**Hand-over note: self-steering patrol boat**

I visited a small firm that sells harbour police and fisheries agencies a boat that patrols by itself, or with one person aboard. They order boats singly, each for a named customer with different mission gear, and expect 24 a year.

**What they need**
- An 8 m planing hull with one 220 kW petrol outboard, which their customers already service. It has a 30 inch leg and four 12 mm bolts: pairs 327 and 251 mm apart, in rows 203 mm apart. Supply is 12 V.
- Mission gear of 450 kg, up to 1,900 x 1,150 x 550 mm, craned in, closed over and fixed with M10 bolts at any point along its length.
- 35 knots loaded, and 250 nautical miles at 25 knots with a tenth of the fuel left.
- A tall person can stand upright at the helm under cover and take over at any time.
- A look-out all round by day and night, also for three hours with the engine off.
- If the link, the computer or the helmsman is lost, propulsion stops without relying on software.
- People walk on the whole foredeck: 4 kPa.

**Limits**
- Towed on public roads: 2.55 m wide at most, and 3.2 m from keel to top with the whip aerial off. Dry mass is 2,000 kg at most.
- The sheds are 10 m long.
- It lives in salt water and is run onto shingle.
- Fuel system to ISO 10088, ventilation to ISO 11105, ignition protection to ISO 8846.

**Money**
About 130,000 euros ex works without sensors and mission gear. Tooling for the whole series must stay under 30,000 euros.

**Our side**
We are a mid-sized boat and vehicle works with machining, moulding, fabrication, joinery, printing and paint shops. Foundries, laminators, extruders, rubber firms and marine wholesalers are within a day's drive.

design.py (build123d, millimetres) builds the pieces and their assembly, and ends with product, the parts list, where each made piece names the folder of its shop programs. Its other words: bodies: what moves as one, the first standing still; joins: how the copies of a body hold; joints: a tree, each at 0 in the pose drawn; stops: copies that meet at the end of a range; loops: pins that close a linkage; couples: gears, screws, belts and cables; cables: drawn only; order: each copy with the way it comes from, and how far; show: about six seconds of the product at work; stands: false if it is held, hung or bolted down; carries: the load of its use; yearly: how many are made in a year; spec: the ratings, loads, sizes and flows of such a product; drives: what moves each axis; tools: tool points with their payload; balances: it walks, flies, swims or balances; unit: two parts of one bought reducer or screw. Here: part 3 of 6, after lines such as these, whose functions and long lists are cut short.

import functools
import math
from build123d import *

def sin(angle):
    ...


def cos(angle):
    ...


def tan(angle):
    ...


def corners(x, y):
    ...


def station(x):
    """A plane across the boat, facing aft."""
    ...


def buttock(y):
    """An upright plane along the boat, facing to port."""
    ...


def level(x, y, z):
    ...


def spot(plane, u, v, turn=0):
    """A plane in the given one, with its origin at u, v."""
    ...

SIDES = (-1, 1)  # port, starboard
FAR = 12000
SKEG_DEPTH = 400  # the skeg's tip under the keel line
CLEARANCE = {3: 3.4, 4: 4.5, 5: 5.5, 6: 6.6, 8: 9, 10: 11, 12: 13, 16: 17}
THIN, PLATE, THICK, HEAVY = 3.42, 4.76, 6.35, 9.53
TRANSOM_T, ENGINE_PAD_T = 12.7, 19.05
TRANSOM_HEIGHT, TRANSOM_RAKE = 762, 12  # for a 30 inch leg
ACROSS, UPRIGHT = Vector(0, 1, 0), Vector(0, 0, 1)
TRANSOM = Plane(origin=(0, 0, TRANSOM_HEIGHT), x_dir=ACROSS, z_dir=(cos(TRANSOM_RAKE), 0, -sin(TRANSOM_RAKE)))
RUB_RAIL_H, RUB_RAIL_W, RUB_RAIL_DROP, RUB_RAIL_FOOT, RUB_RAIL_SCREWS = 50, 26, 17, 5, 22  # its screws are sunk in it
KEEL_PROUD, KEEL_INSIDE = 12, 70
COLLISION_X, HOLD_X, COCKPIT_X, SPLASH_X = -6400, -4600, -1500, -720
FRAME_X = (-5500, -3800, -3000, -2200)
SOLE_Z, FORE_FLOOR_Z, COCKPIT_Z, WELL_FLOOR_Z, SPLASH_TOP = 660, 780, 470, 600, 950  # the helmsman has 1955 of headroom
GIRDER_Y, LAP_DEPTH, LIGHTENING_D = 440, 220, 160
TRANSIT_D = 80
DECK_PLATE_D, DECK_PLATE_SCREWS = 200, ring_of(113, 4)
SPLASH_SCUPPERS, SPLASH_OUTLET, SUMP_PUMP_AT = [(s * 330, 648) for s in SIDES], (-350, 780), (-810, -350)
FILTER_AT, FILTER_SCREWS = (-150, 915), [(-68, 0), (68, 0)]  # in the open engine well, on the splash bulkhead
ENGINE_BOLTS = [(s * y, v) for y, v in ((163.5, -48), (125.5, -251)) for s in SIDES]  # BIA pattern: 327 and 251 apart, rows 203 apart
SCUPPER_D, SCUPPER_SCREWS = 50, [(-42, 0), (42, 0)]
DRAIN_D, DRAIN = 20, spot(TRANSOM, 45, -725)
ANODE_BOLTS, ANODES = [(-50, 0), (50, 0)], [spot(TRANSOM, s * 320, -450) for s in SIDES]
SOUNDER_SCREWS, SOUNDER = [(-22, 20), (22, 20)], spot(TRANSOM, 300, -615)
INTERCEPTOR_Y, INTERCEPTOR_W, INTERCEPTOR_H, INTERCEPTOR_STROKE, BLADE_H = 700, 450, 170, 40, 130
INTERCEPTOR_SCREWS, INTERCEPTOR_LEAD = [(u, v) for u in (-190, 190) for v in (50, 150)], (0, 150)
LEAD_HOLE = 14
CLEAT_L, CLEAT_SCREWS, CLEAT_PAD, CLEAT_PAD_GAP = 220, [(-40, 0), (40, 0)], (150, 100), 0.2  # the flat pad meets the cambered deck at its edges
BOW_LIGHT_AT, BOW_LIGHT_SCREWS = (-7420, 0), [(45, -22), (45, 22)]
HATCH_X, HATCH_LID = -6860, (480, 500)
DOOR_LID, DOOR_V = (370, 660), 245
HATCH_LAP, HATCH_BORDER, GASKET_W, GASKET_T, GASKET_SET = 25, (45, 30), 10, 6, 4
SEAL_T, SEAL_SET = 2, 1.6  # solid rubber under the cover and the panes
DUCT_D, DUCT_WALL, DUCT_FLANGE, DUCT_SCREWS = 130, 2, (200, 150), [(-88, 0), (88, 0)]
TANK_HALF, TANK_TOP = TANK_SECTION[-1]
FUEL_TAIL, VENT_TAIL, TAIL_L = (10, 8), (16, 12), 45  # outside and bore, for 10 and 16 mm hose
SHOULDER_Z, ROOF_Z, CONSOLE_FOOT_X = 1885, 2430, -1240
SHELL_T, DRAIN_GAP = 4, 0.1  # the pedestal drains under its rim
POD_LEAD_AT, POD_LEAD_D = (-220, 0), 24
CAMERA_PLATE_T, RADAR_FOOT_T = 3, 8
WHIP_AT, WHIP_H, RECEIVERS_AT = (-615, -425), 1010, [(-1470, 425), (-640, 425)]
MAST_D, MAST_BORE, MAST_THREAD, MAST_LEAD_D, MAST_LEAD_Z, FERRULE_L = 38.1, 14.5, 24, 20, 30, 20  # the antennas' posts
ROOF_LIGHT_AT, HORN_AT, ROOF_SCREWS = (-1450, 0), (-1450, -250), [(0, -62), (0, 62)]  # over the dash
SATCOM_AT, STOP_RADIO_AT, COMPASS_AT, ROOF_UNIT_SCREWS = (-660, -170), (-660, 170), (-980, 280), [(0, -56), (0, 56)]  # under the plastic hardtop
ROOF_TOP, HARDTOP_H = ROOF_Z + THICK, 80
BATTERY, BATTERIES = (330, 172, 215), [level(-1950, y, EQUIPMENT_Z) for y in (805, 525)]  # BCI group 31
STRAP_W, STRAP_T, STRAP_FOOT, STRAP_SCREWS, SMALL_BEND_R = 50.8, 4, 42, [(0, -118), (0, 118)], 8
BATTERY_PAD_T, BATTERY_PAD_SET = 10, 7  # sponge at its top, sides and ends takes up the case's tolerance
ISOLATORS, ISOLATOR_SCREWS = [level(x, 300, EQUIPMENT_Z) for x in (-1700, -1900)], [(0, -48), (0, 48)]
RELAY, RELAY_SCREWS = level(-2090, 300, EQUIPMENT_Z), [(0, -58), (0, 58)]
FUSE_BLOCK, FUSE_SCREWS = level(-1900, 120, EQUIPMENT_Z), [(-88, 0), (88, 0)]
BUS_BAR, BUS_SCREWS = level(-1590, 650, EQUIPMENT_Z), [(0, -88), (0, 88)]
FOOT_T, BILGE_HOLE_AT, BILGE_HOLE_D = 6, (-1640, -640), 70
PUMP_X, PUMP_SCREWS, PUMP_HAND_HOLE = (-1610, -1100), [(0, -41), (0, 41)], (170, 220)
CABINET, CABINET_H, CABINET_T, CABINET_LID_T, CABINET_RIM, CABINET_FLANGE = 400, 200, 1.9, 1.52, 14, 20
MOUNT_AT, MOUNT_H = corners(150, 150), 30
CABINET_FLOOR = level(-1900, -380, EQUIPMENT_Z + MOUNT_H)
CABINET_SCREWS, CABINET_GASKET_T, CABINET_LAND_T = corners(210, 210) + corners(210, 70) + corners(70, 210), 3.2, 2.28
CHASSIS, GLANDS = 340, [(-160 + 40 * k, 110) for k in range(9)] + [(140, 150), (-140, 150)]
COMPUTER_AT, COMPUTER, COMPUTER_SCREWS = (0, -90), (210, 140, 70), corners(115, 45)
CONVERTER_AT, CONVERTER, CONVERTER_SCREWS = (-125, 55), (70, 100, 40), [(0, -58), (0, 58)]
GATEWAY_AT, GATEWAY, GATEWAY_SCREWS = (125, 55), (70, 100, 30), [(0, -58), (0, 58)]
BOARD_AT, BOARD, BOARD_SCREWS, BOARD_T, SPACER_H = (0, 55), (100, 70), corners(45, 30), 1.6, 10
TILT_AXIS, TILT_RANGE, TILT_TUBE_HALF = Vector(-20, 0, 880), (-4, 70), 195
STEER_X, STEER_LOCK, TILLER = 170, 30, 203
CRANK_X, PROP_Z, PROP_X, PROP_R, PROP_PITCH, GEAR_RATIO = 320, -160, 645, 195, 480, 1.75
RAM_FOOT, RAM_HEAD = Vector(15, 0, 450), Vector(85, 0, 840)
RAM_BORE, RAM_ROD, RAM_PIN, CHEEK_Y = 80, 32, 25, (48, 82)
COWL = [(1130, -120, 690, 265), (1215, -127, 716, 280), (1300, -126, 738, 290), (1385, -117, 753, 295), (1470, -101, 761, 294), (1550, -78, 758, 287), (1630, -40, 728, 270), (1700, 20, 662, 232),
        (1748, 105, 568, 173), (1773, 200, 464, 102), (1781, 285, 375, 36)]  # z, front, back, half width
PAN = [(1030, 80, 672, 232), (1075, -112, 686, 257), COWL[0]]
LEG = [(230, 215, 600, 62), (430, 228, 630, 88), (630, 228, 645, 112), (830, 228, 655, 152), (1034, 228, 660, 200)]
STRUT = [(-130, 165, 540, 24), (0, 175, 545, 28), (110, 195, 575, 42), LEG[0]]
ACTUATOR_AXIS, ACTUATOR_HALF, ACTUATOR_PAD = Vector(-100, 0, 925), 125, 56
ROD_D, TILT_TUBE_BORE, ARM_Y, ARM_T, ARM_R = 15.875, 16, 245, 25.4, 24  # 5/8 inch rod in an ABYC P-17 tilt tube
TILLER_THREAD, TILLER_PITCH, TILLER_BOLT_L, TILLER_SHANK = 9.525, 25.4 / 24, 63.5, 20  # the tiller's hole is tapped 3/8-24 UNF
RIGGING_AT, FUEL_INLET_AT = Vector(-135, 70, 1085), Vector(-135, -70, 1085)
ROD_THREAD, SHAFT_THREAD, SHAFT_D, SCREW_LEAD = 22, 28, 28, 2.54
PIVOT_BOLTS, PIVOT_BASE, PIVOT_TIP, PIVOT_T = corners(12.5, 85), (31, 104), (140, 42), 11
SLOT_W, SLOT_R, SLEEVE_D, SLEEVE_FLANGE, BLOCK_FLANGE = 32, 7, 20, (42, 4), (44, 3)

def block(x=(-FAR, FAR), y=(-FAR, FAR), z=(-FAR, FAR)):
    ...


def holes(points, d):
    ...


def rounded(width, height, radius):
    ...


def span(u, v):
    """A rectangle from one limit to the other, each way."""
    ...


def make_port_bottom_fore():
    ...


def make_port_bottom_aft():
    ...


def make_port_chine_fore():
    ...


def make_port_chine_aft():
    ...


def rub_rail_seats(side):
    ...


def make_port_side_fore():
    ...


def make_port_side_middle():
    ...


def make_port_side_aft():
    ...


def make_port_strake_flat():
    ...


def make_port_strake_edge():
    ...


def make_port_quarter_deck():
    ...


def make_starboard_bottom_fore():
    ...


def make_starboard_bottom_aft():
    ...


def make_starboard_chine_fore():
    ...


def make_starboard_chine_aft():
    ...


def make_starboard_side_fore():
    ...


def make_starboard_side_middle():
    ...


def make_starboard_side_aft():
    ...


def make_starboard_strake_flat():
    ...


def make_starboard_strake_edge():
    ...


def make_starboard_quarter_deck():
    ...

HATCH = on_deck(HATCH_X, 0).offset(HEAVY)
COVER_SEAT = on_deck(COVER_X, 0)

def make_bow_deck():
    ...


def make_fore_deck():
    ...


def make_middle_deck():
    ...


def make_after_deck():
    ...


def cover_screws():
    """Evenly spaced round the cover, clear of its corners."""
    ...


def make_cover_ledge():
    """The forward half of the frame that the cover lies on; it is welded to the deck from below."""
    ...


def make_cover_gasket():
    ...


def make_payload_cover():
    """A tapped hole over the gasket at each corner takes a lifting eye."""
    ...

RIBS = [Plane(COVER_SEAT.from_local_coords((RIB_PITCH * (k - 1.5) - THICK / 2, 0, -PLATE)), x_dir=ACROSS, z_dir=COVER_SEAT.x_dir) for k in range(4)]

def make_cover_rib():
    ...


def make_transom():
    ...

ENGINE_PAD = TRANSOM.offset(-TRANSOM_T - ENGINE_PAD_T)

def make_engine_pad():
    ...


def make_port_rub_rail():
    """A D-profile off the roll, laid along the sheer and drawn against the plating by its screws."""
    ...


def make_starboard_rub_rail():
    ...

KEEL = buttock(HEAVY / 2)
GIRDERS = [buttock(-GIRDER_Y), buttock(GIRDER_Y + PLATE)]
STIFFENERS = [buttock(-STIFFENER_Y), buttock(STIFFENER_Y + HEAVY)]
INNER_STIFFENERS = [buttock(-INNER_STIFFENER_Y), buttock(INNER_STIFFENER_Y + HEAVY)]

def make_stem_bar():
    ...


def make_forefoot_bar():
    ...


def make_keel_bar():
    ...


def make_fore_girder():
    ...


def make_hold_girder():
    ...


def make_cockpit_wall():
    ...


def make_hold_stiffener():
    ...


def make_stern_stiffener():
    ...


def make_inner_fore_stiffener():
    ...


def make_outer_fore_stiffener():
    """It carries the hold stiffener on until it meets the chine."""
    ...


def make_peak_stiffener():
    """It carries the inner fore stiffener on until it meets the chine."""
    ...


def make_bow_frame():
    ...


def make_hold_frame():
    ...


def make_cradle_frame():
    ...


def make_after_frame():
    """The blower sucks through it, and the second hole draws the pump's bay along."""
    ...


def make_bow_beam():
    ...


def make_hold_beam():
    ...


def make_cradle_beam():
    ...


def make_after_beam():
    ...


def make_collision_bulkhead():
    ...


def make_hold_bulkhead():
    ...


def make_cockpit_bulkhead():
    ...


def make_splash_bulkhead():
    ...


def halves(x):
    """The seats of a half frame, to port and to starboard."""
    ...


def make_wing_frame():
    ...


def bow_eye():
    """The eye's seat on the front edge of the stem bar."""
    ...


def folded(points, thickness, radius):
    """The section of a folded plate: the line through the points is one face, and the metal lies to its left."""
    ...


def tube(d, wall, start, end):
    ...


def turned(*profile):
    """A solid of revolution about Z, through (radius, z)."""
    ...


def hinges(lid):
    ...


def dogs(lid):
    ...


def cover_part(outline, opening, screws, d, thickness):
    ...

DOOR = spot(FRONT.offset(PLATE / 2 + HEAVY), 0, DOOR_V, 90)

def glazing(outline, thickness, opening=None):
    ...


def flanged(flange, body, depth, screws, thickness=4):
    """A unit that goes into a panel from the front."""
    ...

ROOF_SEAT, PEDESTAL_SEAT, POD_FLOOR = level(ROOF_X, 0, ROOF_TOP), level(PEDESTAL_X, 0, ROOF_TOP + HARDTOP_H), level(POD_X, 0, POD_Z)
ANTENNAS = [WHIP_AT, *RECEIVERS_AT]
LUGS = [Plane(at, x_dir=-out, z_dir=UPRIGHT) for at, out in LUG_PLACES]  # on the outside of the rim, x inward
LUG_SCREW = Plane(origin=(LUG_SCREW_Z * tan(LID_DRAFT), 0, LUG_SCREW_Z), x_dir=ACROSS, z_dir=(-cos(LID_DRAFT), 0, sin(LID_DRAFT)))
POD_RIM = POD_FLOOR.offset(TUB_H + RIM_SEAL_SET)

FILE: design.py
def make_whip():
    return turned((0, -FERRULE_L), (8, -FERRULE_L), (8, 0), (25, 0), (25, 6), (14, 16), (14, 90), (11, 100), (8, WHIP_H - 20), (0, WHIP_H - 20))


def make_masthead_light():
    return turned((0, 0), (22, 0), (32, 8), (32, 26), (20, 36), (0, 38))


def make_receiver():
    with BuildPart() as p:
        add(turned((0, -FERRULE_L), (8, -FERRULE_L), (8, 0), (44, 0), (46, 52), (0, 56)))
        fillet(p.edges().filter_by(GeomType.CIRCLE).sort_by(SortBy.RADIUS)[-1], 30)
    return p.part


def roof_unit(body, height):
    return footed(rounded(96, 130, 10), body, height, ROOF_UNIT_SCREWS, 5)


def make_satcom():
    return roof_unit(holes([(0, 0)], 94), 55)


def make_stop_radio():
    return roof_unit(rounded(96, 92, 10), 40)


def make_compass():
    return roof_unit(rounded(60, 60, 8), 32)


def make_roof_light():
    with BuildPart() as p:
        add(flanged(rounded(70, 146, 30), holes([(0, 0)], LEAD_HOLE - 2), 12, ROOF_SCREWS))
        extrude(Plane.XY.offset(4) * rounded(56, 104, 24), 12)
        fillet(p.edges().group_by(Axis.Z)[-1], 8)
    return p.part


def make_horn():
    with BuildPart() as p:
        add(flanged(rounded(92, 146, 30), holes([(0, 0)], LEAD_HOLE - 2), 12, ROOF_SCREWS))
        add(turned((0, 4), (44, 4), (44, 22), (36, 28), (30, 28), (10, 16), (0, 16)))
    return p.part


# ================================================================ Bought deck and transom fittings


def make_cleat():
    with BuildPart() as p:
        with BuildSketch():
            SlotOverall(124, 36)
        extrude(amount=6)
        extrude(holes(CLEAT_SCREWS, 26), 38)
        with BuildSketch(Plane.XY.offset(30)):
            Ellipse(CLEAT_L / 2, 17)
        extrude(amount=16)
        chamfer(p.edges().group_by(Axis.Z)[-1], 2)
        extrude(holes(CLEAT_SCREWS, CLEARANCE[10]), 50, mode=Mode.SUBTRACT)
        extrude(Plane.XY.offset(34) * holes(CLEAT_SCREWS, 18), 20, mode=Mode.SUBTRACT)
    return p.part


def make_bow_light():
    with BuildPart() as p:
        add(flanged(Pos(8, 0) * rounded(104, 72, 24), holes([(0, 0)], LEAD_HOLE - 2), 15, BOW_LIGHT_SCREWS))
        add(turned((0, 4), (34, 4), (33, 38), (24, 50), (0, 54)))
    return p.part


def make_deck_plate():
    with BuildPart() as p:
        add(flanged(holes([(0, 0)], DECK_PLATE_D + 48), holes([(0, 0)], DECK_PLATE_D - 2), 12, DECK_PLATE_SCREWS))
        extrude(Plane.XY.offset(4) * holes([(-50, 0), (50, 0)], 36), -10, mode=Mode.SUBTRACT)
    return p.part


def footed(foot, body, height, screws, d=6, edge=5):
    """A unit that stands on a foot plate."""
    with BuildPart() as p:
        extrude(foot, FOOT_T)
        extrude(body, height)
        fillet(p.edges().group_by(Axis.Z)[-1], edge)
        extrude(holes(screws, CLEARANCE[d]), FOOT_T, mode=Mode.SUBTRACT)
    return p.part


def make_scupper():
    with BuildPart() as p:
        add(footed(rounded(104, 72, 20), holes([(0, 0)], 66), 30, SCUPPER_SCREWS))
        extrude(holes([(0, 0)], SCUPPER_D), 26, mode=Mode.SUBTRACT)
        add(block((-20, 20), (-40, 0), (8, 26)), mode=Mode.SUBTRACT)
    return p.part


def make_bilge_outlet():
    return turned((8, -60), (10, -60), (10, -24), (12, -24), (12, 0), (22, 0), (20, 5), (8, 5))


def make_drain_plug():
    with BuildPart() as p:
        add(turned((0, -12), (DRAIN_D / 2, -12), (DRAIN_D / 2, 0), (15, 0), (15, 3), (0, 3)))
        with BuildSketch(Plane.XY.offset(3)):
            RegularPolygon(9.5, 6, major_radius=False)
        extrude(amount=10)
    return p.part


def make_anode():
    return footed(rounded(130, 50, 10), rounded(76, 50, 10), 32, ANODE_BOLTS, 8)


def make_depth_sounder():
    with BuildPart() as p:
        add(footed(Pos(0, 5) * rounded(64, 56, 8), Pos(0, -12) * rounded(44, 36, 10), 95, SOUNDER_SCREWS))
    return p.part


def make_interceptor_housing():
    with BuildPart() as p:
        add(block((-INTERCEPTOR_W / 2, INTERCEPTOR_W / 2), (0, INTERCEPTOR_H), (0, 28)))
        add(block((-150, 150), (10, INTERCEPTOR_H), (28, 62)))
        chamfer(p.edges().group_by(Axis.Z)[-1], 12)
        add(block((-170.1, 170.1), (0, BLADE_H + 0.1), (3.9, 12.1)), mode=Mode.SUBTRACT)  # lined with PTFE
        add(block((-20.1, 20.1), (BLADE_H - 15 - INTERCEPTOR_STROKE, BLADE_H), (12, 24.1)), mode=Mode.SUBTRACT)  # the carriage's way
        extrude(holes(INTERCEPTOR_SCREWS, CLEARANCE[8]), 28, mode=Mode.SUBTRACT)
    return p.part


def make_interceptor_carriage():
    """The nut of the lead screw, with a peg that takes the blade."""
    with BuildPart() as p:
        add(block((-20, 20), (BLADE_H - 15, BLADE_H), (12, 24)))
        add(block((-12, 12), (BLADE_H - 13, BLADE_H - 5), (4, 12)))
    return p.part


def make_interceptor_blade():
    with BuildPart() as p:
        add(block((-170, 170), (0, BLADE_H), (4, 12)))
        add(make_interceptor_carriage(), mode=Mode.SUBTRACT)
    return p.part


# ================================================================ Supply and autonomy cabinet


def with_studs(part, points, height, d=10):
    with BuildPart() as p:
        add(part)
        extrude(Plane.XY.offset(height) * holes(points, d), STUD_H)
    return p.part


BATTERY_POSTS = [(130, 45), (130, -45)]  # plus, minus
STUDS, BUS_STUDS, STUD_H = [(-24, 0), (24, 0)], [(0, -54 + 36 * k) for k in range(4)], 22
ISOLATOR_H, RELAY_H, FUSE_BLOCK_H, BUS_H, PUMP_H = 70, 50, 40, 24, 125
FUSE_STUDS, FILTER_PORT = [(-30 * k, 0) for k in (1, 2, 3)], (-30, 62, 52)  # the filter's ports: under its screws, off its pad, from its middle


def make_battery():
    with BuildPart() as p:
        Box(*BATTERY, align=(Align.CENTER, Align.CENTER, Align.MIN))
        chamfer(p.edges(), 8)
        extrude(Plane.XY.offset(BATTERY[2]) * holes(BATTERY_POSTS, 18), STUD_H)
    return p.part


def terminal_fuses(count):
    """A bar that is clamped on the plus post, with a fuse under each of its studs."""
    with BuildPart() as p:
        with BuildSketch():
            add(span((FUSE_STUDS[count - 1][0] - 13, 16), (-15, 15)))
            Circle(9, mode=Mode.SUBTRACT)
        extrude(amount=STUD_H)
    return with_studs(p.part, FUSE_STUDS[:count], STUD_H)


def make_start_fuses():
    return terminal_fuses(2)


def make_house_fuses():
    return terminal_fuses(3)


def make_battery_tray():
    half = BATTERY[0] / 2 + BATTERY_PAD_SET + THIN
    with BuildPart() as p:
        extrude(buttock(0) * folded([(-half, 45), (-half, 0), (half, 0), (half, 45)], THIN, SMALL_BEND_R), BATTERY[1] / 2, both=True)
    return p.part


STRAP_HALF, STRAP_TOP = BATTERY[1] / 2 + BATTERY_PAD_SET, BATTERY[2] + THIN + BATTERY_PAD_SET


def make_battery_strap():
    side = [(STRAP_HALF, STRAP_TOP), (STRAP_HALF, 0), (STRAP_HALF + STRAP_FOOT, 0)]
    with BuildPart() as p:
        extrude(Plane.YZ * folded([(-y, z) for y, z in side[::-1]] + side, STRAP_T, SMALL_BEND_R), STRAP_W / 2, both=True)
        extrude(holes(STRAP_SCREWS, CLEARANCE[8]), STRAP_T, mode=Mode.SUBTRACT)
    return p.part


BATTERY_PADS = [level(0, 0, STRAP_TOP), *[Plane(origin=(0, s * STRAP_HALF, 120), x_dir=(1, 0, 0), z_dir=ACROSS * s) for s in SIDES],
                *[Plane(origin=(s * (BATTERY[0] / 2 + BATTERY_PAD_SET), 0, 29), x_dir=UPRIGHT, z_dir=(s, 0, 0)) for s in SIDES]]  # three in the strap, two in the tray


def make_battery_pad():
    return glazing(rounded(30, BATTERY[1] - 24, 4), -BATTERY_PAD_T)


def make_isolator():
    return with_studs(footed(rounded(76, 116, 8), rounded(76, 76, 8), ISOLATOR_H, ISOLATOR_SCREWS), STUDS, ISOLATOR_H)


def make_charging_relay():
    return with_studs(footed(rounded(90, 136, 8), rounded(90, 96, 8), RELAY_H, RELAY_SCREWS), STUDS, RELAY_H)


def make_fuse_block():
    return footed(rounded(196, 86, 8), rounded(156, 86, 8), FUSE_BLOCK_H, FUSE_SCREWS)


def make_pump_fuses():
    return footed(rounded(76, 116, 8), rounded(76, 76, 8), FUSE_BLOCK_H, ISOLATOR_SCREWS)


def make_switching_module():
    return footed(rounded(196, 70, 8), rounded(156, 70, 8), FUSE_BLOCK_H, FUSE_SCREWS)


def make_bus_bar():
    return with_studs(footed(rounded(40, 196, 8), rounded(40, 156, 8), BUS_H, BUS_SCREWS), BUS_STUDS, BUS_H)


def make_fuel_filter():
    """It hangs from its bracket, with the valve's handle on top and the bowl's drain below."""
    drop, out, half = FILTER_PORT
    with BuildPart() as p:
        extrude(rounded(160, 40, 8), FOOT_T)
        add(block((-40, 40), (-45, -5), (0, out)))
        add(Plane(origin=(0, 0, out), x_dir=(1, 0, 0), z_dir=(0, 1, 0)) * turned((0, -205), (8, -205), (8, -192), (40, -185), (47, -130), (47, -55), (half, -55), (half, -10), (8, -10), (8, 6), (0, 6)))
        add(block((-8, 8), (6, 12), (out - 10, out + 50)))
        extrude(Plane.YZ * holes([(drop, out)], FUEL_TAIL[0]), half + 30, both=True)
        extrude(holes(FILTER_SCREWS, CLEARANCE[6]), FOOT_T, mode=Mode.SUBTRACT)
    return p.part


def make_bilge_pump():
    with BuildPart() as p:
        add(footed(rounded(130, 98, 12), holes([(0, 0)], 64), PUMP_H, PUMP_SCREWS, edge=12))
        add(block((28, 64), (-22, 22), (FOOT_T, 60)))  # float switch
        extrude(Plane.YZ * holes([(0, 40)], 20), -62)
    return p.part


def make_shock_mount():
    return turned((0, -9), (4, -9), (4, 0), (20, 0), (20, 3), (17, MOUNT_H / 2), (20, MOUNT_H - 3), (20, MOUNT_H), (4, MOUNT_H), (4, MOUNT_H - 12), (0, MOUNT_H - 12))


WALL_H = CABINET_H - PLATE


def make_cabinet_body():
    half = CABINET / 2
    with BuildPart() as p:
        extrude(buttock(0) * folded([(-half, WALL_H), (-half, 0), (half, 0), (half, WALL_H)], CABINET_T, 3), half, both=True)
        extrude(holes(MOUNT_AT, CLEARANCE[8]), CABINET_T, mode=Mode.SUBTRACT)
    return p.part


def cabinet_end(thickness, glands):
    half = CABINET / 2 - CABINET_T
    with BuildPart() as p:
        with BuildSketch():
            add(span((-half, half), (CABINET_T, WALL_H)))
            fillet(vertices().group_by(Axis.Y)[0], 3.5)
            if glands:
                add(holes(glands, 16), mode=Mode.SUBTRACT)
        extrude(amount=thickness)
    return p.part


def make_cabinet_back():
    return cabinet_end(CABINET_T, [])


def make_gland_plate():
    return cabinet_end(PLATE, GLANDS)


def cabinet_plan(inset):
    return rounded(CABINET - 2 * inset, CABINET - 2 * inset, 20 - inset)


CABINET_OUTLINE = (CABINET + 2 * CABINET_FLANGE, CABINET + 2 * CABINET_FLANGE, 10)


def make_cabinet_rim():
    return cover_part(rounded(*CABINET_OUTLINE), cabinet_plan(CABINET_RIM), CABINET_SCREWS, 5, PLATE)


def make_cabinet_land():
    """The lid is screwed hard against it, outside the gasket and the walls."""
    return cover_part(rounded(*CABINET_OUTLINE), cabinet_plan(CABINET_RIM - GASKET_W - 1), CABINET_SCREWS, CLEARANCE[5], CABINET_LAND_T)


def make_cabinet_gasket():
    return cover_part(cabinet_plan(CABINET_RIM - GASKET_W), cabinet_plan(CABINET_RIM), [], 0, CABINET_GASKET_T)


def make_cabinet_lid():
    return cover_part(rounded(*CABINET_OUTLINE), None, CABINET_SCREWS, CLEARANCE[5], CABINET_LID_T)


CHASSIS_TOP = CABINET_FLOOR.offset(CABINET_T + HEAVY)
MODULES = [(COMPUTER_AT, COMPUTER_SCREWS), (CONVERTER_AT, CONVERTER_SCREWS), (GATEWAY_AT, GATEWAY_SCREWS)]
MODULE_SCREWS = [(x + u, y + v) for (x, y), screws in MODULES for u, v in screws]
SPACERS = [(BOARD_AT[0] + u, BOARD_AT[1] + v) for u, v in BOARD_SCREWS]


def make_chassis_plate():
    with BuildPart() as p:
        with BuildSketch():
            RectangleRounded(CHASSIS, CHASSIS, 10)
            add(holes(MOUNT_AT, CLEARANCE[8]) + holes(MODULE_SCREWS, 4) + holes(SPACERS, 3), mode=Mode.SUBTRACT)
        extrude(amount=HEAVY)
    return p.part


def module(size, screws, fins):
    reach = [2 * max(abs(point[k]) for point in screws) + 14 for k in (0, 1)]
    with BuildPart() as p:
        add(footed(rounded(max(size[0], reach[0]), max(size[1], reach[1]), 4), rounded(*size[:2], 4), size[2], screws, 4, 2))
        with BuildSketch(Plane.XY.offset(size[2])):
            with GridLocations(12, 0, fins, 1):
                Rectangle(7, size[1] + 2)
        extrude(amount=-10, mode=Mode.SUBTRACT)
    return p.part


def make_computer():
    return module(COMPUTER, COMPUTER_SCREWS, 15)


def make_converter():
    return module(CONVERTER, CONVERTER_SCREWS, 4)


def make_gateway():
    return module(GATEWAY, GATEWAY_SCREWS, 2)


def make_stop_board():
    with BuildPart() as p:
        with BuildSketch():
            Rectangle(*BOARD)
            add(holes(BOARD_SCREWS, 3.2), mode=Mode.SUBTRACT)
        extrude(amount=BOARD_T)
    return p.part


def make_board_spacer():
    with BuildPart() as p:
        with BuildSketch():
            RegularPolygon(2.75, 6, major_radius=False)
        extrude(amount=SPACER_H)
        extrude(holes([(0, 0)], 3), -6)
        extrude(Plane.XY.offset(SPACER_H) * holes([(0, 0)], 3), -7, mode=Mode.SUBTRACT)
    return p.part

def make_gland():
    with BuildPart() as p:
        add(turned((5, -8), (8, -8), (8, 3.5), (7.6, 3.5), (7.6, 5.5), (10.6, 7), (10.6, 19), (7.6, 25), (5, 25)))
        with BuildSketch():
            RegularPolygon(9.5, 6, major_radius=False)
            Circle(5, mode=Mode.SUBTRACT)
        extrude(amount=3.5)
    return p.part


def grommet(d, thickness, wall=5):
    """Its cables are packed with sealant after they are drawn in; the bore is drawn open"""
    bore, seat, lip = d / 2 - wall, d / 2, d / 2 + 4
    return turned((bore, -3), (lip, -3), (lip, 0), (seat, 0), (seat, thickness), (lip, thickness), (lip, thickness + 3), (bore, thickness + 3))


def make_transit():
    return grommet(TRANSIT_D, PLATE)


def make_bilge_grommet():
    return grommet(BILGE_HOLE_D, HEAVY)


def make_duct_grommet():
    return grommet(DUCT_D + 10, PLATE)


def make_roof_grommet():
    return grommet(POD_LEAD_D, SHELL_T, 3)


# ================================================================ The outboard: a bought unit, drawn in the hull's frame


def oval(z, front, back, half, inset=0):
    """A level section, fuller than an ellipse."""
    full = lambda v: math.copysign(abs(v) ** 0.8, v)
    points = [Vector((front + back) / 2 + ((back - front) / 2 - inset) * full(cos(a)), (half - inset) * full(sin(a)), z) for a in range(0, 360, 15)]
    return Wire([Edge.make_spline(points, periodic=True, parameters=list(range(25)))])


def lofted(rows, inset=0, ruled=False):
    return Solid.make_loft([oval(*row, inset) for row in rows], ruled)


def across(at, d, y0, y1):
    """A round bar across the boat."""
    return Solid.make_cylinder(d / 2, y1 - y0, Plane(origin=(at.X, y0, at.Z), z_dir=ACROSS))


def upright(x, d, z0, z1, y=0):
    return Solid.make_cylinder(d / 2, z1 - z0, level(x, y, z0))


CLAMP_FOOT, CLAMP_IN = 20, 85
SWIVEL_Z = (430, 922)


def make_clamp_bracket():
    heel = TRANSOM.from_local_coords((0, -350))
    with BuildPart() as p:
        for s in SIDES:
            with BuildSketch(TRANSOM):
                add(span(sorted((s * CLAMP_IN, s * 190)), (-350, 0)))
                add(holes(ENGINE_BOLTS, CLEARANCE[12]), mode=Mode.SUBTRACT)
            extrude(amount=CLAMP_FOOT)
            with BuildSketch(buttock(s * (CLAMP_IN + 10))):
                Polygon((heel.X, heel.Z), (40, heel.Z - 5), (62, 480), (70, 800), (16, TILT_AXIS.Z), (-50, 860), (0, TRANSOM_HEIGHT + 20), (0, TRANSOM_HEIGHT), align=None)
            extrude(amount=10, both=True)
            add(across(TILT_AXIS, 72, *sorted((s * CLAMP_IN, s * (TILT_TUBE_HALF - 5)))))
            add(across(RAM_FOOT, 50, *sorted((s * 30.1, s * CLAMP_IN))))
        add(across(RAM_FOOT, RAM_PIN, -CLAMP_IN, CLAMP_IN))
        add(across(TILT_AXIS, 40, -TILT_TUBE_HALF, TILT_TUBE_HALF), mode=Mode.SUBTRACT)
    return p.part


def make_tilt_bush():
    return tube(40, 3.97, 0, TILT_TUBE_HALF - 5 - CLAMP_IN)


def make_swivel_bracket():
    with BuildPart() as p:
        add(across(TILT_AXIS, 32, -TILT_TUBE_HALF, TILT_TUBE_HALF))
        add(across(TILT_AXIS, 68, 0.1 - CLAMP_IN, CLAMP_IN - 0.1))
        add(upright(STEER_X, 90, *SWIVEL_Z))
        add(block((TILT_AXIS.X, STEER_X - 10), (-CHEEK_Y[1], CHEEK_Y[1]), (892, 912)))
        add(block((STEER_X - 30, STEER_X - 10), (-CHEEK_Y[1], CHEEK_Y[1]), (670, 900)))
        for s in SIDES:
            with BuildSketch(buttock(s * sum(CHEEK_Y) / 2)):
                Polygon((TILT_AXIS.X, 850), (62, 806), (118, 700), (STEER_X - 10, 640), (STEER_X - 10, 900), (TILT_AXIS.X, 900), align=None)
            extrude(amount=(CHEEK_Y[1] - CHEEK_Y[0]) / 2, both=True)
        add(across(RAM_HEAD, RAM_PIN, -CHEEK_Y[1], CHEEK_Y[1]))
        add(across(TILT_AXIS, TILT_TUBE_BORE, -TILT_TUBE_HALF, TILT_TUBE_HALF), mode=Mode.SUBTRACT)
        add(upright(STEER_X, 50, *SWIVEL_Z), mode=Mode.SUBTRACT)
    return p.part


def make_swivel_bush():
    return turned((20.04, -60), (25, -60), (25, 0), (38, 0), (38, 4), (20.04, 4))


RAM = Plane(RAM_FOOT, x_dir=ACROSS.cross(RAM_HEAD - RAM_FOOT), z_dir=RAM_HEAD - RAM_FOOT)
RAM_L = (RAM_HEAD - RAM_FOOT).length


PISTON, RAM_ROOM, TRIM_PUMP_Y = (70, 100), (62, 221), 63  # the piston meets the cylinder's ends just past the tilt's range


def make_trim_cylinder():
    bore, gland = RAM_BORE / 2, RAM_ROD / 2 + 0.04
    with BuildPart() as p:
        add(turned((0, 26), (30, 26), (bore + 6, 40), (bore + 6, 240), (26, 250), (gland, 250), (gland, RAM_ROOM[1]), (bore, RAM_ROOM[1]), (bore, RAM_ROOM[0]), (0, RAM_ROOM[0])))
        add(across(Vector(), 58, -30, 30))
        extrude(level(0, TRIM_PUMP_Y, 45) * rounded(64, 36, 12), 145)  # pump and its motor
        add(across(Vector(), RAM_PIN + 0.08, -30, 30), mode=Mode.SUBTRACT)
    return p.part


def make_trim_rod():
    piston, eye = RAM_BORE / 2 - 0.04, CHEEK_Y[0] - 0.5
    with BuildPart() as p:
        add(turned((0, PISTON[0]), (piston, PISTON[0]), (piston, PISTON[1]), (RAM_ROD / 2, PISTON[1]), (RAM_ROD / 2, RAM_L - 15), (0, RAM_L - 15)))
        add(across(Vector(0, 0, RAM_L), 50, -eye, eye))
        add(across(Vector(0, 0, RAM_L), RAM_PIN + 0.08, -eye, eye), mode=Mode.SUBTRACT)
    return p.part


TILLER_TOP = ACTUATOR_AXIS.Z + ACTUATOR_PAD - SLEEVE_FLANGE[1]
TILLER_Z, TILLER_X = (TILLER_TOP - 24, TILLER_TOP), STEER_X - TILLER
PAN_FLOOR = PAN[0][0] + 12


def make_engine_leg():
    """Midsection and lower pan, with the steering shaft, its yokes and the tiller."""
    with BuildPart() as p:
        add(lofted(LEG))
        add(lofted(PAN, ruled=True))
        for at, d in ((RIGGING_AT, 62), (FUEL_INLET_AT, 20)):
            extrude(station(at.X) * holes([(at.Y, at.Z)], d), 80)
        add(lofted([(PAN_FLOOR, 60, 672, 236), (PAN[1][0] + 6, *PAN[1][1:]), (PAN[2][0] + 1, *PAN[2][1:])], 8, ruled=True), mode=Mode.SUBTRACT)
        add(lofted([(LEG[0][0] + 20, *LEG[0][1:]), *LEG[1:-1], (1000, 228, 658, 190)], 14), mode=Mode.SUBTRACT)
        add(upright(STEER_X, 40, SWIVEL_Z[0] - 10, TILLER_Z[1]))
        for low, high in ((SWIVEL_Z[0] - 34, SWIVEL_Z[0] - 4.05), (SWIVEL_Z[1] + 4.05, 1000)):
            add(upright(STEER_X, 80, low, high))
            add(block((STEER_X, 245), (-30, 30), (low, high)))
        with BuildSketch(level(STEER_X, 0, TILLER_Z[0])):
            Polygon((0, -34), (0, 34), (-TILLER, 20), (-TILLER, -20), align=None)
            with Locations((-TILLER, 0)):
                Circle(21)
        extrude(amount=TILLER_Z[1] - TILLER_Z[0])
        add(upright(TILLER_X, TILLER_THREAD, *TILLER_Z), mode=Mode.SUBTRACT)
        add(upright(CRANK_X, 34, LEG[0][0] - 1, PAN_FLOOR + 1), mode=Mode.SUBTRACT)
    return p.part


def make_cowl():
    inner = [(z - 0.5 - (z - COWL[0][0]) / 80, *rest) for z, *rest in COWL]
    with BuildPart() as p:
        add(lofted(COWL))
        add(lofted(inner, 7), mode=Mode.SUBTRACT)
        for z in (1520, 1555):
            add(block((660, 800), (-130, 130), (z, z + 18)), mode=Mode.SUBTRACT)  # air intake
    return p.part


BLOCK_Z = (1130, 1590)


def make_powerhead():
    """A V6 with its crankshaft upright: crankcase, two banks and their heads, intake runners, plenum and alternator."""
    with BuildPart() as p:
        with BuildSketch(level(CRANK_X + 60, 0, PAN_FLOOR)):
            RectangleRounded(380, 260, 60)
        extrude(amount=BLOCK_Z[0] - PAN_FLOOR)
        add(upright(CRANK_X, 230, *BLOCK_Z))
        add(block((20, 130), (-90, 90), (1170, 1540)))
        add(block((120, CRANK_X), (-50, 50), (1200, 1500)))
        for s in SIDES:
            bank = spot(level(CRANK_X, 0, BLOCK_Z[0]), 0, 0, s * 30)
            extrude(bank * span((40, 220), (-58, 58)), BLOCK_Z[1] - BLOCK_Z[0] - 10)
            extrude(bank.offset(10) * (Pos(262, 0) * rounded(90, 150, 25)), BLOCK_Z[1] - BLOCK_Z[0] - 30)
            for z in (1230, 1355, 1480):
                runner = Edge.make_three_point_arc((90, s * 60, z), (290, s * 215, z), (520, s * 160, z))
                add(Solid.sweep(Face(Wire.make_circle(26, Plane(runner @ 0, z_dir=runner % 0))), runner))
        add(upright(130, 120, 1530, 1630, 0))
        add(upright(CRANK_X, 60.1, 1100, BLOCK_Z[1]), mode=Mode.SUBTRACT)
        add(upright(CRANK_X, 34, PAN_FLOOR, 1100), mode=Mode.SUBTRACT)
    return p.part


STARTER = level(200, 92, 1400)
ENGINE_CONTROLLER = Plane(origin=(20, 0, 1360), x_dir=-ACROSS, z_dir=(-1, 0, 0))


def make_starter():
    """Its pinion stands at the flywheel's rim."""
    with BuildPart() as p:
        add(turned((0, 0), (33, 0), (33, 150), (20, 185), (24, 194), (24, 220), (0, 220)))
        add(block((-25, 15), (-42, -20), (20, 90)))
    return p.part


def make_engine_controller():
    with BuildPart() as p:
        extrude(rounded(160, 200, 10), 36)
        chamfer(p.edges().group_by(Axis.Z)[-1], 4)
    return p.part


def make_trim_sender():
    """A ring round the tilt tube, on the outside of the starboard clamp."""
    return tube(56, 11.5, TILT_TUBE_HALF - 5, TILT_TUBE_HALF - 0.5)


GEAR_R = 56
PINION_R = GEAR_R / GEAR_RATIO
PROP = Plane(origin=(CRANK_X, 0, PROP_Z), x_dir=ACROSS, z_dir=(1, 0, 0))  # where the two shafts cross
HUB_START = PROP_X - CRANK_X


def make_drive_shaft():
    """Flywheel, crankshaft, drive shaft, water pump impeller and bevel pinion."""
    z = PROP_Z
    return turned((0, z + 0.7 * GEAR_R), (0.7 * PINION_R - 0.3, z + 0.7 * GEAR_R), (PINION_R - 0.3, z + GEAR_R), (15, z + GEAR_R + 4), (15, 170), (34, 170), (34, 200), (15, 200), (15, 1100.1),
                  (30, 1100.1), (30, BLOCK_Z[1] + 2), (125, BLOCK_Z[1] + 2), (125, BLOCK_Z[1] + 45), (0, BLOCK_Z[1] + 55))


def bevel_gear(way):
    return [(0.7 * GEAR_R, way * (0.7 * PINION_R + 0.3)), (GEAR_R, way * (PINION_R + 0.3)), (GEAR_R, way * (PINION_R + 8)), (24, way * (PINION_R + 12))]


def splines(play=0):
    with BuildSketch() as s:
        Circle(11 + play)
        with PolarLocations(11, 10):
            Rectangle(3.4 + 2 * play, 3 + 2 * play)
    return s.sketch


def make_propeller_shaft():
    """With the ahead gear and the dog clutch; the propeller's hub bears on the shoulder ahead of the splines."""
    with BuildPart() as p:
        add(turned((0, -85), (15, -85), (15, -PINION_R - 12), *bevel_gear(-1)[::-1], (25, -0.7 * PINION_R - 0.3), (25, 5), (15, 5), (15, HUB_START), (9, HUB_START), (9, HUB_START + 185), (0, HUB_START + 185)))
        extrude(Plane.XY.offset(HUB_START) * splines(), 145)
    return p.part


def make_astern_gear():
    return turned((15.04, 0.7 * PINION_R + 0.3), *bevel_gear(1), (15.04, PINION_R + 12))


def make_shaft_bearing():
    return tube(62, 15.97, 0, 17)  # 30206


def make_shaft_seal():
    return tube(47, 8.47, 0, 14)  # two lip seals, back to back


DRIVE_BEARINGS, PROP_BEARINGS = (PROP_Z + 75, 120), (-70, PINION_R + 12.1, HUB_START - 50)


def make_gearcase():
    with BuildPart() as p:
        add(lofted(STRUT))
        with BuildSketch(buttock(0)):
            with BuildLine():
                Spline((115, PROP_Z), (150, PROP_Z + 36), (220, PROP_Z + 63), (CRANK_X, PROP_Z + 72), tangents=((0.4, 1), (1, 0)))
                Polyline((CRANK_X, PROP_Z + 72), (PROP_X - 3, PROP_Z + 60), (PROP_X - 3, PROP_Z), (115, PROP_Z))
            make_face()
        revolve(axis=Axis(PROP.origin, PROP.z_dir))
        add(upright(CRANK_X, 76, PROP_Z + 40, 165))
        add(upright(CRANK_X, 88, 100, 215))
        with BuildSketch(level(0, 0, 50)):  # anti-ventilation plate
            Polygon((150, 0), (380, -125), (850, -140), (850, 140), (380, 125), align=None)
            fillet(vertices(), 45)
        extrude(amount=12)
        add(lofted([(-SKEG_DEPTH, 470, 600, 4), (-320, 350, 590, 8), (PROP_Z - 50, 230, 575, 12)]))  # skeg
        add(PROP * turned((0, -88), (31, -88), (31, -50), (60, -50), (60, 44.05), (31, 44.05), (31, HUB_START - 33), (23.5, HUB_START - 33), (23.5, HUB_START), (0, HUB_START)), mode=Mode.SUBTRACT)
        add(Pos(CRANK_X, 0) * turned((0, PROP_Z), (33, PROP_Z), (33, PROP_Z + 70), (31, PROP_Z + 70), (31, 137), (23.5, 137), (23.5, 168), (35, 168), (35, 202), (17, 202), (17, 240), (0, 240)), mode=Mode.SUBTRACT)
        for k in range(5):
            add(block((395, 455), (-60, 60), (-62 + 18 * k, -54 + 18 * k)), mode=Mode.SUBTRACT)  # water inlets
    return p.part


def make_propeller():
    with BuildPart() as p:
        add(turned((0, 0), (57, 0), (57, 165), (50, 165), (46, 150), (0, 150)))
        extrude(splines(0.03), 150, mode=Mode.SUBTRACT)
        sections = []
        for radius, chord, thickness, skew in ((44, 105, 16, 0), (80, 140, 12, 0), (120, 170, 9, 8), (155, 155, 7, 20), (178, 105, 5, 32), (PROP_R - 6, 44, 4, 40)):
            rise = math.degrees(math.atan(PROP_PITCH / (2 * math.pi * radius)))
            plane = Plane(origin=(radius, 0, 72 + radius * tan(6)), x_dir=(0, cos(rise), sin(rise)), z_dir=(1, 0, 0))
            lead, trail = (skew - chord / 2, 0), (skew + chord / 2, 0)
            sections.append(plane * Wire([Edge.make_three_point_arc(lead, (skew, thickness / 2), trail), Edge.make_three_point_arc(trail, (skew, -thickness / 2), lead)]))
        for turn in (60, 180, 300):
            add(Solid.make_loft(sections).rotate(Axis.Z, turn))
    return p.part


def make_propeller_nut():
    with BuildPart() as p:
        extrude(holes([(0, 0)], 50), 4)
        with BuildSketch():
            RegularPolygon(13.5, 6, major_radius=False)
        extrude(amount=24)
        extrude(holes([(0, 0)], 18), 24, mode=Mode.SUBTRACT)
    return p.part


# ================================================================ Steering: z runs along the actuator's shaft, to starboard, and x aft

ACTUATOR = Plane(ACTUATOR_AXIS, x_dir=(1, 0, 0), z_dir=ACROSS)
TILT_TUBE = Plane(TILT_AXIS, x_dir=(1, 0, 0), z_dir=ACROSS)
ARM_REACH = (ACTUATOR_AXIS - TILT_AXIS).length
ARMS = [Plane(TILT_AXIS + ACROSS * s * ARM_Y, x_dir=ACTUATOR_AXIS - TILT_AXIS, z_dir=ACROSS * s) for s in SIDES]
ROD_HALF, ROD_SHOULDER, ROD_END, ROD_PITCH, ROD_RELIEF = ARM_Y + ARM_T + ROD_THREAD, ARM_Y + ARM_T - 3, 12, 1.75, (9.4, 4)
SHAFT_HALF, GUIDE_D, GUIDE_L, SCRAPER_D, SCRAPER_L = ARM_Y + ARM_T + SHAFT_THREAD, 32, 25, 36, 7
PIVOT_SEAT = level(ACTUATOR_AXIS.X, 0, ACTUATOR_AXIS.Z + ACTUATOR_PAD)
BORE_R, GLAND_L, DRIVER_BOX, LID_PROUD, LID_GASKET_T = 36, 15, (-72, -30, 36, 85), 9, 1
LID_SCREWS, DRIVER_SCREWS = corners(32, 81) + corners(32, 27), corners(24, 72)
LID_FACE, DRIVER_SEAT = station(DRIVER_BOX[0] - LID_PROUD), station(-48)
TILLER_SEAT = level(TILLER_X, 0, TILLER_TOP)
BLOCK_X = TILLER_X - ACTUATOR_AXIS.X
SLOT_ENDS = (BLOCK_X - SLOT_W / 2 - SLOT_R, BLOCK_X + TILLER * (1 - cos(STEER_LOCK)) + SLOT_W / 2 + SLOT_R)
BLOCK_W, BLOCK_H, BLOCK_CORNER, SLEEVE_JOURNAL, SLEEVE_BORE = SLOT_W - 0.1, PIVOT_T + 0.4, 3, SLEEVE_D - 0.08, 9.6
SLEEVE_L = SLEEVE_FLANGE[1] + BLOCK_H + BLOCK_FLANGE[1] + 0.2


def make_actuator_housing():
    front, back, half_height, half_length = DRIVER_BOX
    with BuildPart() as p:
        Cylinder(44, 2 * ACTUATOR_HALF)
        add(block((front, back), (-half_height, half_height), (-half_length, half_length)))
        add(block((-PIVOT_BASE[0], PIVOT_BASE[0]), (-ACTUATOR_PAD, -30), (-PIVOT_BASE[1], PIVOT_BASE[1])))
        add(block((front, DRIVER_SEAT.origin.X), (8 - half_height, half_height - 8), (8 - half_length, half_length - 8)), mode=Mode.SUBTRACT)
        extrude(station(front) * holes(LID_SCREWS, 3), 9, mode=Mode.SUBTRACT)
        extrude(DRIVER_SEAT * holes(DRIVER_SCREWS, 3), 9, mode=Mode.SUBTRACT)
        Cylinder(BORE_R, 2 * ACTUATOR_HALF, mode=Mode.SUBTRACT)
        extrude(Plane.XZ.offset(ACTUATOR_PAD) * holes(PIVOT_BOLTS, 10), -18, mode=Mode.SUBTRACT)
    return p.part


def make_actuator_lid():
    front, _, half_height, half_length = DRIVER_BOX
    with BuildPart() as p:
        add(block((front - LID_PROUD, front - LID_GASKET_T), (-half_height, half_height), (-half_length, half_length)))
        chamfer(p.edges().group_by(Axis.X)[0], 1)
        extrude(LID_FACE * holes(LID_SCREWS, CLEARANCE[3]), LID_PROUD, mode=Mode.SUBTRACT)
    return p.part


def make_actuator_gasket():
    front, _, half_height, half_length = DRIVER_BOX
    with BuildPart() as p:
        with BuildSketch(station(front)):
            Rectangle(2 * half_height, 2 * half_length)
            Rectangle(2 * half_height - 16, 2 * half_length - 16, mode=Mode.SUBTRACT)
            add(holes(LID_SCREWS, CLEARANCE[3]), mode=Mode.SUBTRACT)
        extrude(amount=-LID_GASKET_T)
    return p.part


def make_position_sensor():
    """A worm on the rotor turns its magnet gear less than once over the stroke."""
    return tube(2 * BORE_R, 11, -78, -56)


def make_scraper():
    return tube(SCRAPER_D + 0.04, (SCRAPER_D - SHAFT_D) / 2, GLAND_L - SCRAPER_L, GLAND_L)


def make_guide_bush():
    """Bronze lined with PTFE; the two take the tiller's tilting moment, 4 kN each at most."""
    return tube(GUIDE_D + 0.04, (GUIDE_D - SHAFT_D) / 2 - 0.02, GLAND_L - SCRAPER_L - GUIDE_L, GLAND_L - SCRAPER_L)


def make_actuator_driver():
    with BuildPart() as p:
        add(block((-50, -48), (-27.5, 27.5), (-76, 76)))
        extrude(DRIVER_SEAT * holes(DRIVER_SCREWS, CLEARANCE[3]), -2, mode=Mode.SUBTRACT)
        for z in range(-60, 40, 18):
            add(block((-55, -50), (6, 22), (z, z + 11)))  # the bridge's transistors
        add(block((-66, -50), (-20, 0), (35, 65)))
    return p.part


def make_end_gland():
    clear, lip = SHAFT_D / 2 + 0.5, GLAND_L - SCRAPER_L
    return turned((clear, -22), (BORE_R, -22), (BORE_R, 0), (44, 0), (44, 8), (28, 10), (24, GLAND_L), (SCRAPER_D / 2, GLAND_L), (SCRAPER_D / 2, lip), (GUIDE_D / 2, lip), (GUIDE_D / 2, lip - GUIDE_L), (clear, lip - GUIDE_L))


def make_actuator_stator():
    with BuildPart() as p:
        add(tube(2 * BORE_R, 11, -45, 35))
        with BuildSketch(Plane.XY.offset(-45)):
            with PolarLocations(27, 12):
                Rectangle(9, 3)
        extrude(amount=80, mode=Mode.SUBTRACT)
    return p.part


def make_actuator_rotor():
    """Magnets outside, the roller screw's nut inside."""
    return turned((SHAFT_D / 2 + 0.05, -102), (17.47, -102), (17.47, -85.9), (24.5, -85.9), (24.5, 45), (32, 45), (32, 52), (20, 52), (20, 85.9), (17.47, 85.9), (17.47, 102), (SHAFT_D / 2 + 0.05, 102))


def make_rotor_bearing():
    return tube(2 * BORE_R, BORE_R - 17.5, 86, 103)  # 6207


def make_actuator_brake():
    return tube(2 * BORE_R, 14, 52.3, 80)


def make_actuator_shaft():
    return turned((0, -SHAFT_HALF), (8, -SHAFT_HALF), (8, -ARM_Y), (SHAFT_D / 2, -ARM_Y), (SHAFT_D / 2, ARM_Y), (8, ARM_Y), (8, SHAFT_HALF), (0, SHAFT_HALF))


def make_support_rod():
    """It passes through the engine's tilt tube, and draws the spacers and arms hard against it."""
    neck, end, start = ROD_RELIEF[0] / 2, ROD_END / 2, ROD_SHOULDER + ROD_RELIEF[1]
    with BuildPart() as p:
        with BuildSketch(Plane.XZ):
            half = [(ROD_D / 2, ROD_SHOULDER - 1), (ROD_D / 2 - 1, ROD_SHOULDER), (neck, ROD_SHOULDER), (neck, start), (end, start), (end, ROD_HALF - 1.5), (end - 1.5, ROD_HALF), (0, ROD_HALF)]
            Polygon(*half, *[(r, -z) for r, z in half[::-1]], align=None)
        revolve(axis=Axis.Z)
    return p.part


SPACER_D, SPACER_BORE, SPACER_L = 31.75, 16.1, ARM_Y - TILT_TUBE_HALF
ARM_BORES = [(0, 16), (ARM_REACH, 16.1)]


def make_rod_spacer():
    with BuildPart() as p:
        add(tube(SPACER_D, (SPACER_D - SPACER_BORE) / 2, 0, SPACER_L))
        chamfer(p.edges().filter_by(GeomType.CIRCLE).group_by(SortBy.RADIUS)[-1], 0.5)
    return p.part


def make_support_arm():
    with BuildPart() as p:
        with BuildSketch():
            with Locations((ARM_REACH / 2, 0)):
                SlotCenterToCenter(ARM_REACH, 2 * ARM_R)
        extrude(amount=ARM_T)
        for x, d in ARM_BORES:
            extrude(holes([(x, 0)], d), ARM_T, mode=Mode.SUBTRACT)
        chamfer(p.edges().filter_by(GeomType.CIRCLE).filter_by(lambda edge: edge.radius < ARM_R - 1), 0.5)
    return p.part


def make_pivot_plate(allowance=0, skin=0):
    """It pushes the tiller with 8.5 kN at most, through a block that slides aft in its slot at full lock. Both its faces are milled."""
    with BuildPart() as p:
        with BuildSketch(Plane.XY.offset(-skin)):
            half = [(-PIVOT_BASE[0], PIVOT_BASE[1]), PIVOT_BASE, PIVOT_TIP]
            Polygon(*[(x, -y) for x, y in half], *half[::-1], align=None)
            fillet(vertices(), 10)
            with Locations((sum(SLOT_ENDS) / 2, 0)):
                RectangleRounded(SLOT_ENDS[1] - SLOT_ENDS[0] - 2 * allowance, SLOT_W - 2 * allowance, SLOT_R - allowance, mode=Mode.SUBTRACT)
            add(holes(PIVOT_BOLTS, CLEARANCE[10]), mode=Mode.SUBTRACT)
        extrude(amount=PIVOT_T + 2 * skin)
    return p.part


def make_slide_block():
    """The pivot plate runs between its flange and the sleeve's, which so take the motor's reaction."""
    with BuildPart() as p:
        with BuildSketch():
            RectangleRounded(SLOT_W, BLOCK_FLANGE[0], BLOCK_CORNER)
        extrude(amount=BLOCK_H + BLOCK_FLANGE[1])
        for s in SIDES:
            add(block(y=sorted((s * BLOCK_W / 2, s * FAR)), z=(0, BLOCK_H)), mode=Mode.SUBTRACT)
        extrude(holes([(0, 0)], SLEEVE_D), SLEEVE_L, mode=Mode.SUBTRACT)
        chamfer(p.edges().filter_by(GeomType.CIRCLE).group_by(SortBy.RADIUS)[-1], 0.5)
    return p.part


def make_tiller_sleeve():
    journal, (flange, height) = SLEEVE_JOURNAL / 2, SLEEVE_FLANGE
    return turned((SLEEVE_BORE / 2, 0), (flange / 2, 0), (flange / 2, height), (journal, height), (journal, SLEEVE_L - 0.5), (journal - 0.5, SLEEVE_L), (SLEEVE_BORE / 2, SLEEVE_L))


TILLER_WASHER_T = 2.5


def make_tiller_washer():
    return tube(30, 9.75, 0, TILLER_WASHER_T)


def make_tiller_bolt():
    """Its plain shank fills the sleeve; it is screwed through the tiller and locked by a nut below."""
    return make_bolt(TILLER_THREAD, TILLER_BOLT_L)


def make_tiller_nut():
    return make_nut(TILLER_THREAD)


# ================================================================ Standard fasteners

HEADS = {"ISO4762": {3: (5.5, 3), 4: (7, 4), 5: (8.5, 5), 6: (10, 6), 8: (13, 8), 10: (16, 10)}, "ISO7380": {4: (7.6, 2.2), 5: (9.5, 2.75), 6: (10.5, 3.3), 8: (14, 4.4)}, "TAPPING": {4.8: (9.1, 3.98)}}
HEXAGONS = {6: (10, 4, 5.2, 7), 8: (13, 5.3, 6.8, 9.2), TILLER_THREAD: (14.3, 6, 8.5, 11.5), 10: (16, 6.4, 8.4, 11.4), 12: (18, 7.5, 10.8, 14.4), 16: (24, 10, 14.8, 19.6)}  # across flats, bolt head, nut, with its insert
WASHERS = {8: (8.4, 16, 1.6), 10: (10.5, 20, 2), 12: (13, 24, 2.5), 16: (17, 30, 3)}


@functools.cache
def make_screw(standard, d, length):
    across_head, height = HEADS[standard][d]
    crown = [(across_head / 2, height)] if standard == "ISO4762" else [(across_head / 2, 0.3 * height), (0.25 * across_head, height)]
    with BuildPart() as p:
        add(turned((0, -length), (d / 2 - 0.5, -length), (d / 2, 0.5 - length), (d / 2, 0), (across_head / 2, 0), *crown, (0, height)))
        with BuildSketch(Plane.XY.offset(height)):
            RegularPolygon(0.2 * across_head, 6, major_radius=False)
        extrude(amount=-height / 2, mode=Mode.SUBTRACT)
    return p.part


@functools.cache
def make_bolt(d, length):
    with BuildPart() as p:
        with BuildSketch():
            RegularPolygon(HEXAGONS[d][0] / 2, 6, major_radius=False)
        extrude(amount=HEXAGONS[d][1])
        extrude(holes([(0, 0)], d), -length)
    return p.part


@functools.cache
def make_nut(d):
    flats, _, height, whole = HEXAGONS[d]
    with BuildPart() as p:
        with BuildSketch():
            RegularPolygon(flats / 2, 6, major_radius=False)
        extrude(amount=height)
        extrude(holes([(0, 0)], 0.9 * flats), whole)
        extrude(holes([(0, 0)], d), whole, mode=Mode.SUBTRACT)
    return p.part


@functools.cache
def make_washer(d):
    bore, outside, thickness = WASHERS[d]
    return tube(outside, (outside - bore) / 2, 0, thickness)


# ================================================================ Assembly

AFLOAT = Pos(0, 0, SKEG_DEPTH)


def each(part, planes, points=((0, 0),), height=0, flipped=False):
    """A copy at each point of each plane."""
    return [AFLOAT * plane.location * Pos(u, v, height) * Rot(180 * flipped, 0, 0) * part for plane in planes for u, v in points]


def on(plane, height=0):
    return AFLOAT * plane.location * Pos(0, 0, height)


def leaning(plane, y):
    """The foot of a leg that lies in this plane."""
    return Plane(plane.origin + ACROSS * y, x_dir=-plane.z_dir, z_dir=plane.y_dir)


HINGES = [spot(plane, *at) for plane, lid in ((HATCH, HATCH_LID), (DOOR, DOOR_LID)) for at in hinges(lid)]
DOGS = [spot(plane, *at) for plane, lid in ((HATCH, HATCH_LID), (DOOR, DOOR_LID)) for at in dogs(lid)]
FOAM = [spot(level(x - 398, s * (GIRDER_Y + PLATE), 0), 0, 0, 90 - 90 * s) for s in SIDES for x in FRAME_X[1:]]
PUMP_PADS = [*[level(x, 0, KEEL_INSIDE) for x in PUMP_X], level(*SUMP_PUMP_AT, COCKPIT_Z + PLATE)]
SPLASH_FACE = station(SPLASH_X + PLATE)
FILTER = spot(SPLASH_FACE, *FILTER_AT).offset(HEAVY)
ROOF_UNITS = [level(*at, ROOF_TOP) for at in (SATCOM_AT, STOP_RADIO_AT, COMPASS_AT)]
PLUS_POSTS = [spot(plane, *BATTERY_POSTS[0]).offset(THIN + BATTERY[2]) for plane in BATTERIES]
TANK_SEAT = level(0, 0, TANK_TOP)
ANTENNA_SEATS = [spot(level(0, 0, ROOF_TOP), x, y, turn) for (x, y), turn in zip(ANTENNAS, (0, -35, 0))]  # each cross hole faces its cable
LID_SCREW_SEATS = [Plane(POD_RIM.location * lug.location * LUG_SCREW.location) for lug in LUGS]
ROOF_LIGHT, HORN = (Plane(origin=(*at, ROOF_Z), x_dir=(1, 0, 0), z_dir=-UPRIGHT) for at in (ROOF_LIGHT_AT, HORN_AT))
GLAND_WALL = Plane(CABINET_FLOOR.origin + ACROSS * (CABINET / 2), x_dir=(-1, 0, 0), z_dir=ACROSS)
RADAR_SEAT = POD_FLOOR.offset(SHELL_T + CAMERA_PLATE_T)
BOW_EYE = bow_eye()

if __name__ == "__main__":
    assembly = Compound(children=[
        on(KEEL) * make_keel_bar(),  # Keel bar-1
        on(KEEL) * make_forefoot_bar(),  # Forefoot bar-1
        on(KEEL) * make_stem_bar(),  # Stem bar-1
        AFLOAT * make_port_bottom_fore(),  # Port bottom fore-1
        AFLOAT * make_port_bottom_aft(),  # Port bottom aft-1
        AFLOAT * make_port_chine_fore(),  # Port chine fore-1
        AFLOAT * make_port_chine_aft(),  # Port chine aft-1
        AFLOAT * make_port_side_fore(),  # Port side fore-1
        AFLOAT * make_port_side_middle(),  # Port side middle-1
        AFLOAT * make_port_side_aft(),  # Port side aft-1
        AFLOAT * make_port_strake_flat(),  # Port strake flat-1
        AFLOAT * make_port_strake_edge(),  # Port strake edge-1
        AFLOAT * make_port_quarter_deck(),  # Port quarter deck-1
        AFLOAT * make_port_rub_rail(),  # Port rub rail-1
        AFLOAT * make_starboard_bottom_fore(),  # Starboard bottom fore-1
        AFLOAT * make_starboard_bottom_aft(),  # Starboard bottom aft-1
        AFLOAT * make_starboard_chine_fore(),  # Starboard chine fore-1
        AFLOAT * make_starboard_chine_aft(),  # Starboard chine aft-1
        AFLOAT * make_starboard_side_fore(),  # Starboard side fore-1
        AFLOAT * make_starboard_side_middle(),  # Starboard side middle-1
        AFLOAT * make_starboard_side_aft(),  # Starboard side aft-1
        AFLOAT * make_starboard_strake_flat(),  # Starboard strake flat-1
        AFLOAT * make_starboard_strake_edge(),  # Starboard strake edge-1
        AFLOAT * make_starboard_quarter_deck(),  # Starboard quarter deck-1
        AFLOAT * make_starboard_rub_rail(),  # Starboard rub rail-1
        *each(make_screw("TAPPING", 4.8, 13), rub_rail_seats(-1) + rub_rail_seats(1), height=RUB_RAIL_FOOT),  # Rub rail screw
        AFLOAT * make_bow_deck(),  # Bow deck-1
        AFLOAT * make_fore_deck(),  # Fore deck-1
        AFLOAT * make_middle_deck(),  # Middle deck-1
        AFLOAT * make_after_deck(),  # After deck-1
        *[on(spot(COVER_SEAT, 0, 0, turn)) * COVER_SEAT.location.inverse() * make_cover_ledge() for turn in (0, 180)],  # Cover ledge
        AFLOAT * make_cover_gasket(),  # Cover gasket-1
        AFLOAT * make_payload_cover(),  # Payload cover-1
        *each(make_cover_rib(), RIBS),  # Cover rib
        *each(make_screw("ISO7380", 6, 16), cover_screws(), height=SEAL_SET),  # Cover screw
        on(TRANSOM, -TRANSOM_T) * make_transom(),  # Transom-1
        on(ENGINE_PAD) * make_engine_pad(),  # Engine pad-1
        on(station(COLLISION_X)) * make_collision_bulkhead(),  # Collision bulkhead-1
        on(station(HOLD_X)) * make_hold_bulkhead(),  # Hold bulkhead-1
        on(station(COCKPIT_X)) * make_cockpit_bulkhead(),  # Cockpit bulkhead-1
        on(station(SPLASH_X)) * make_splash_bulkhead(),  # Splash bulkhead-1
        *each(make_wing_frame(), halves(SPLASH_X)),  # Wing frame
        on(station(FRAME_X[0])) * make_bow_frame(),  # Bow frame-1
        on(station(FRAME_X[1])) * make_hold_frame(),  # Hold frame-1
        on(station(FRAME_X[2])) * make_cradle_frame(),  # Cradle frame-1
        on(station(FRAME_X[3])) * make_after_frame(),  # After frame-1
        on(station(FRAME_X[0])) * make_bow_beam(),  # Bow beam-1
        *each(make_hold_beam(), halves(FRAME_X[1])),  # Hold beam
        *each(make_cradle_beam(), halves(FRAME_X[2])),  # Cradle beam
        on(station(FRAME_X[3])) * make_after_beam(),  # After beam-1
        *each(make_fore_girder(), GIRDERS),  # Fore girder
        *each(make_hold_girder(), GIRDERS),  # Hold girder
        *each(make_cockpit_wall(), GIRDERS),  # Cockpit wall
        *each(make_hold_stiffener(), STIFFENERS),  # Hold stiffener
        *each(make_stern_stiffener(), STIFFENERS),  # Stern stiffener
        *each(make_inner_fore_stiffener(), INNER_STIFFENERS),  # Inner fore stiffener
        *each(make_outer_fore_stiffener(), STIFFENERS),  # Outer fore stiffener
        *each(make_peak_stiffener(), INNER_STIFFENERS),  # Peak stiffener
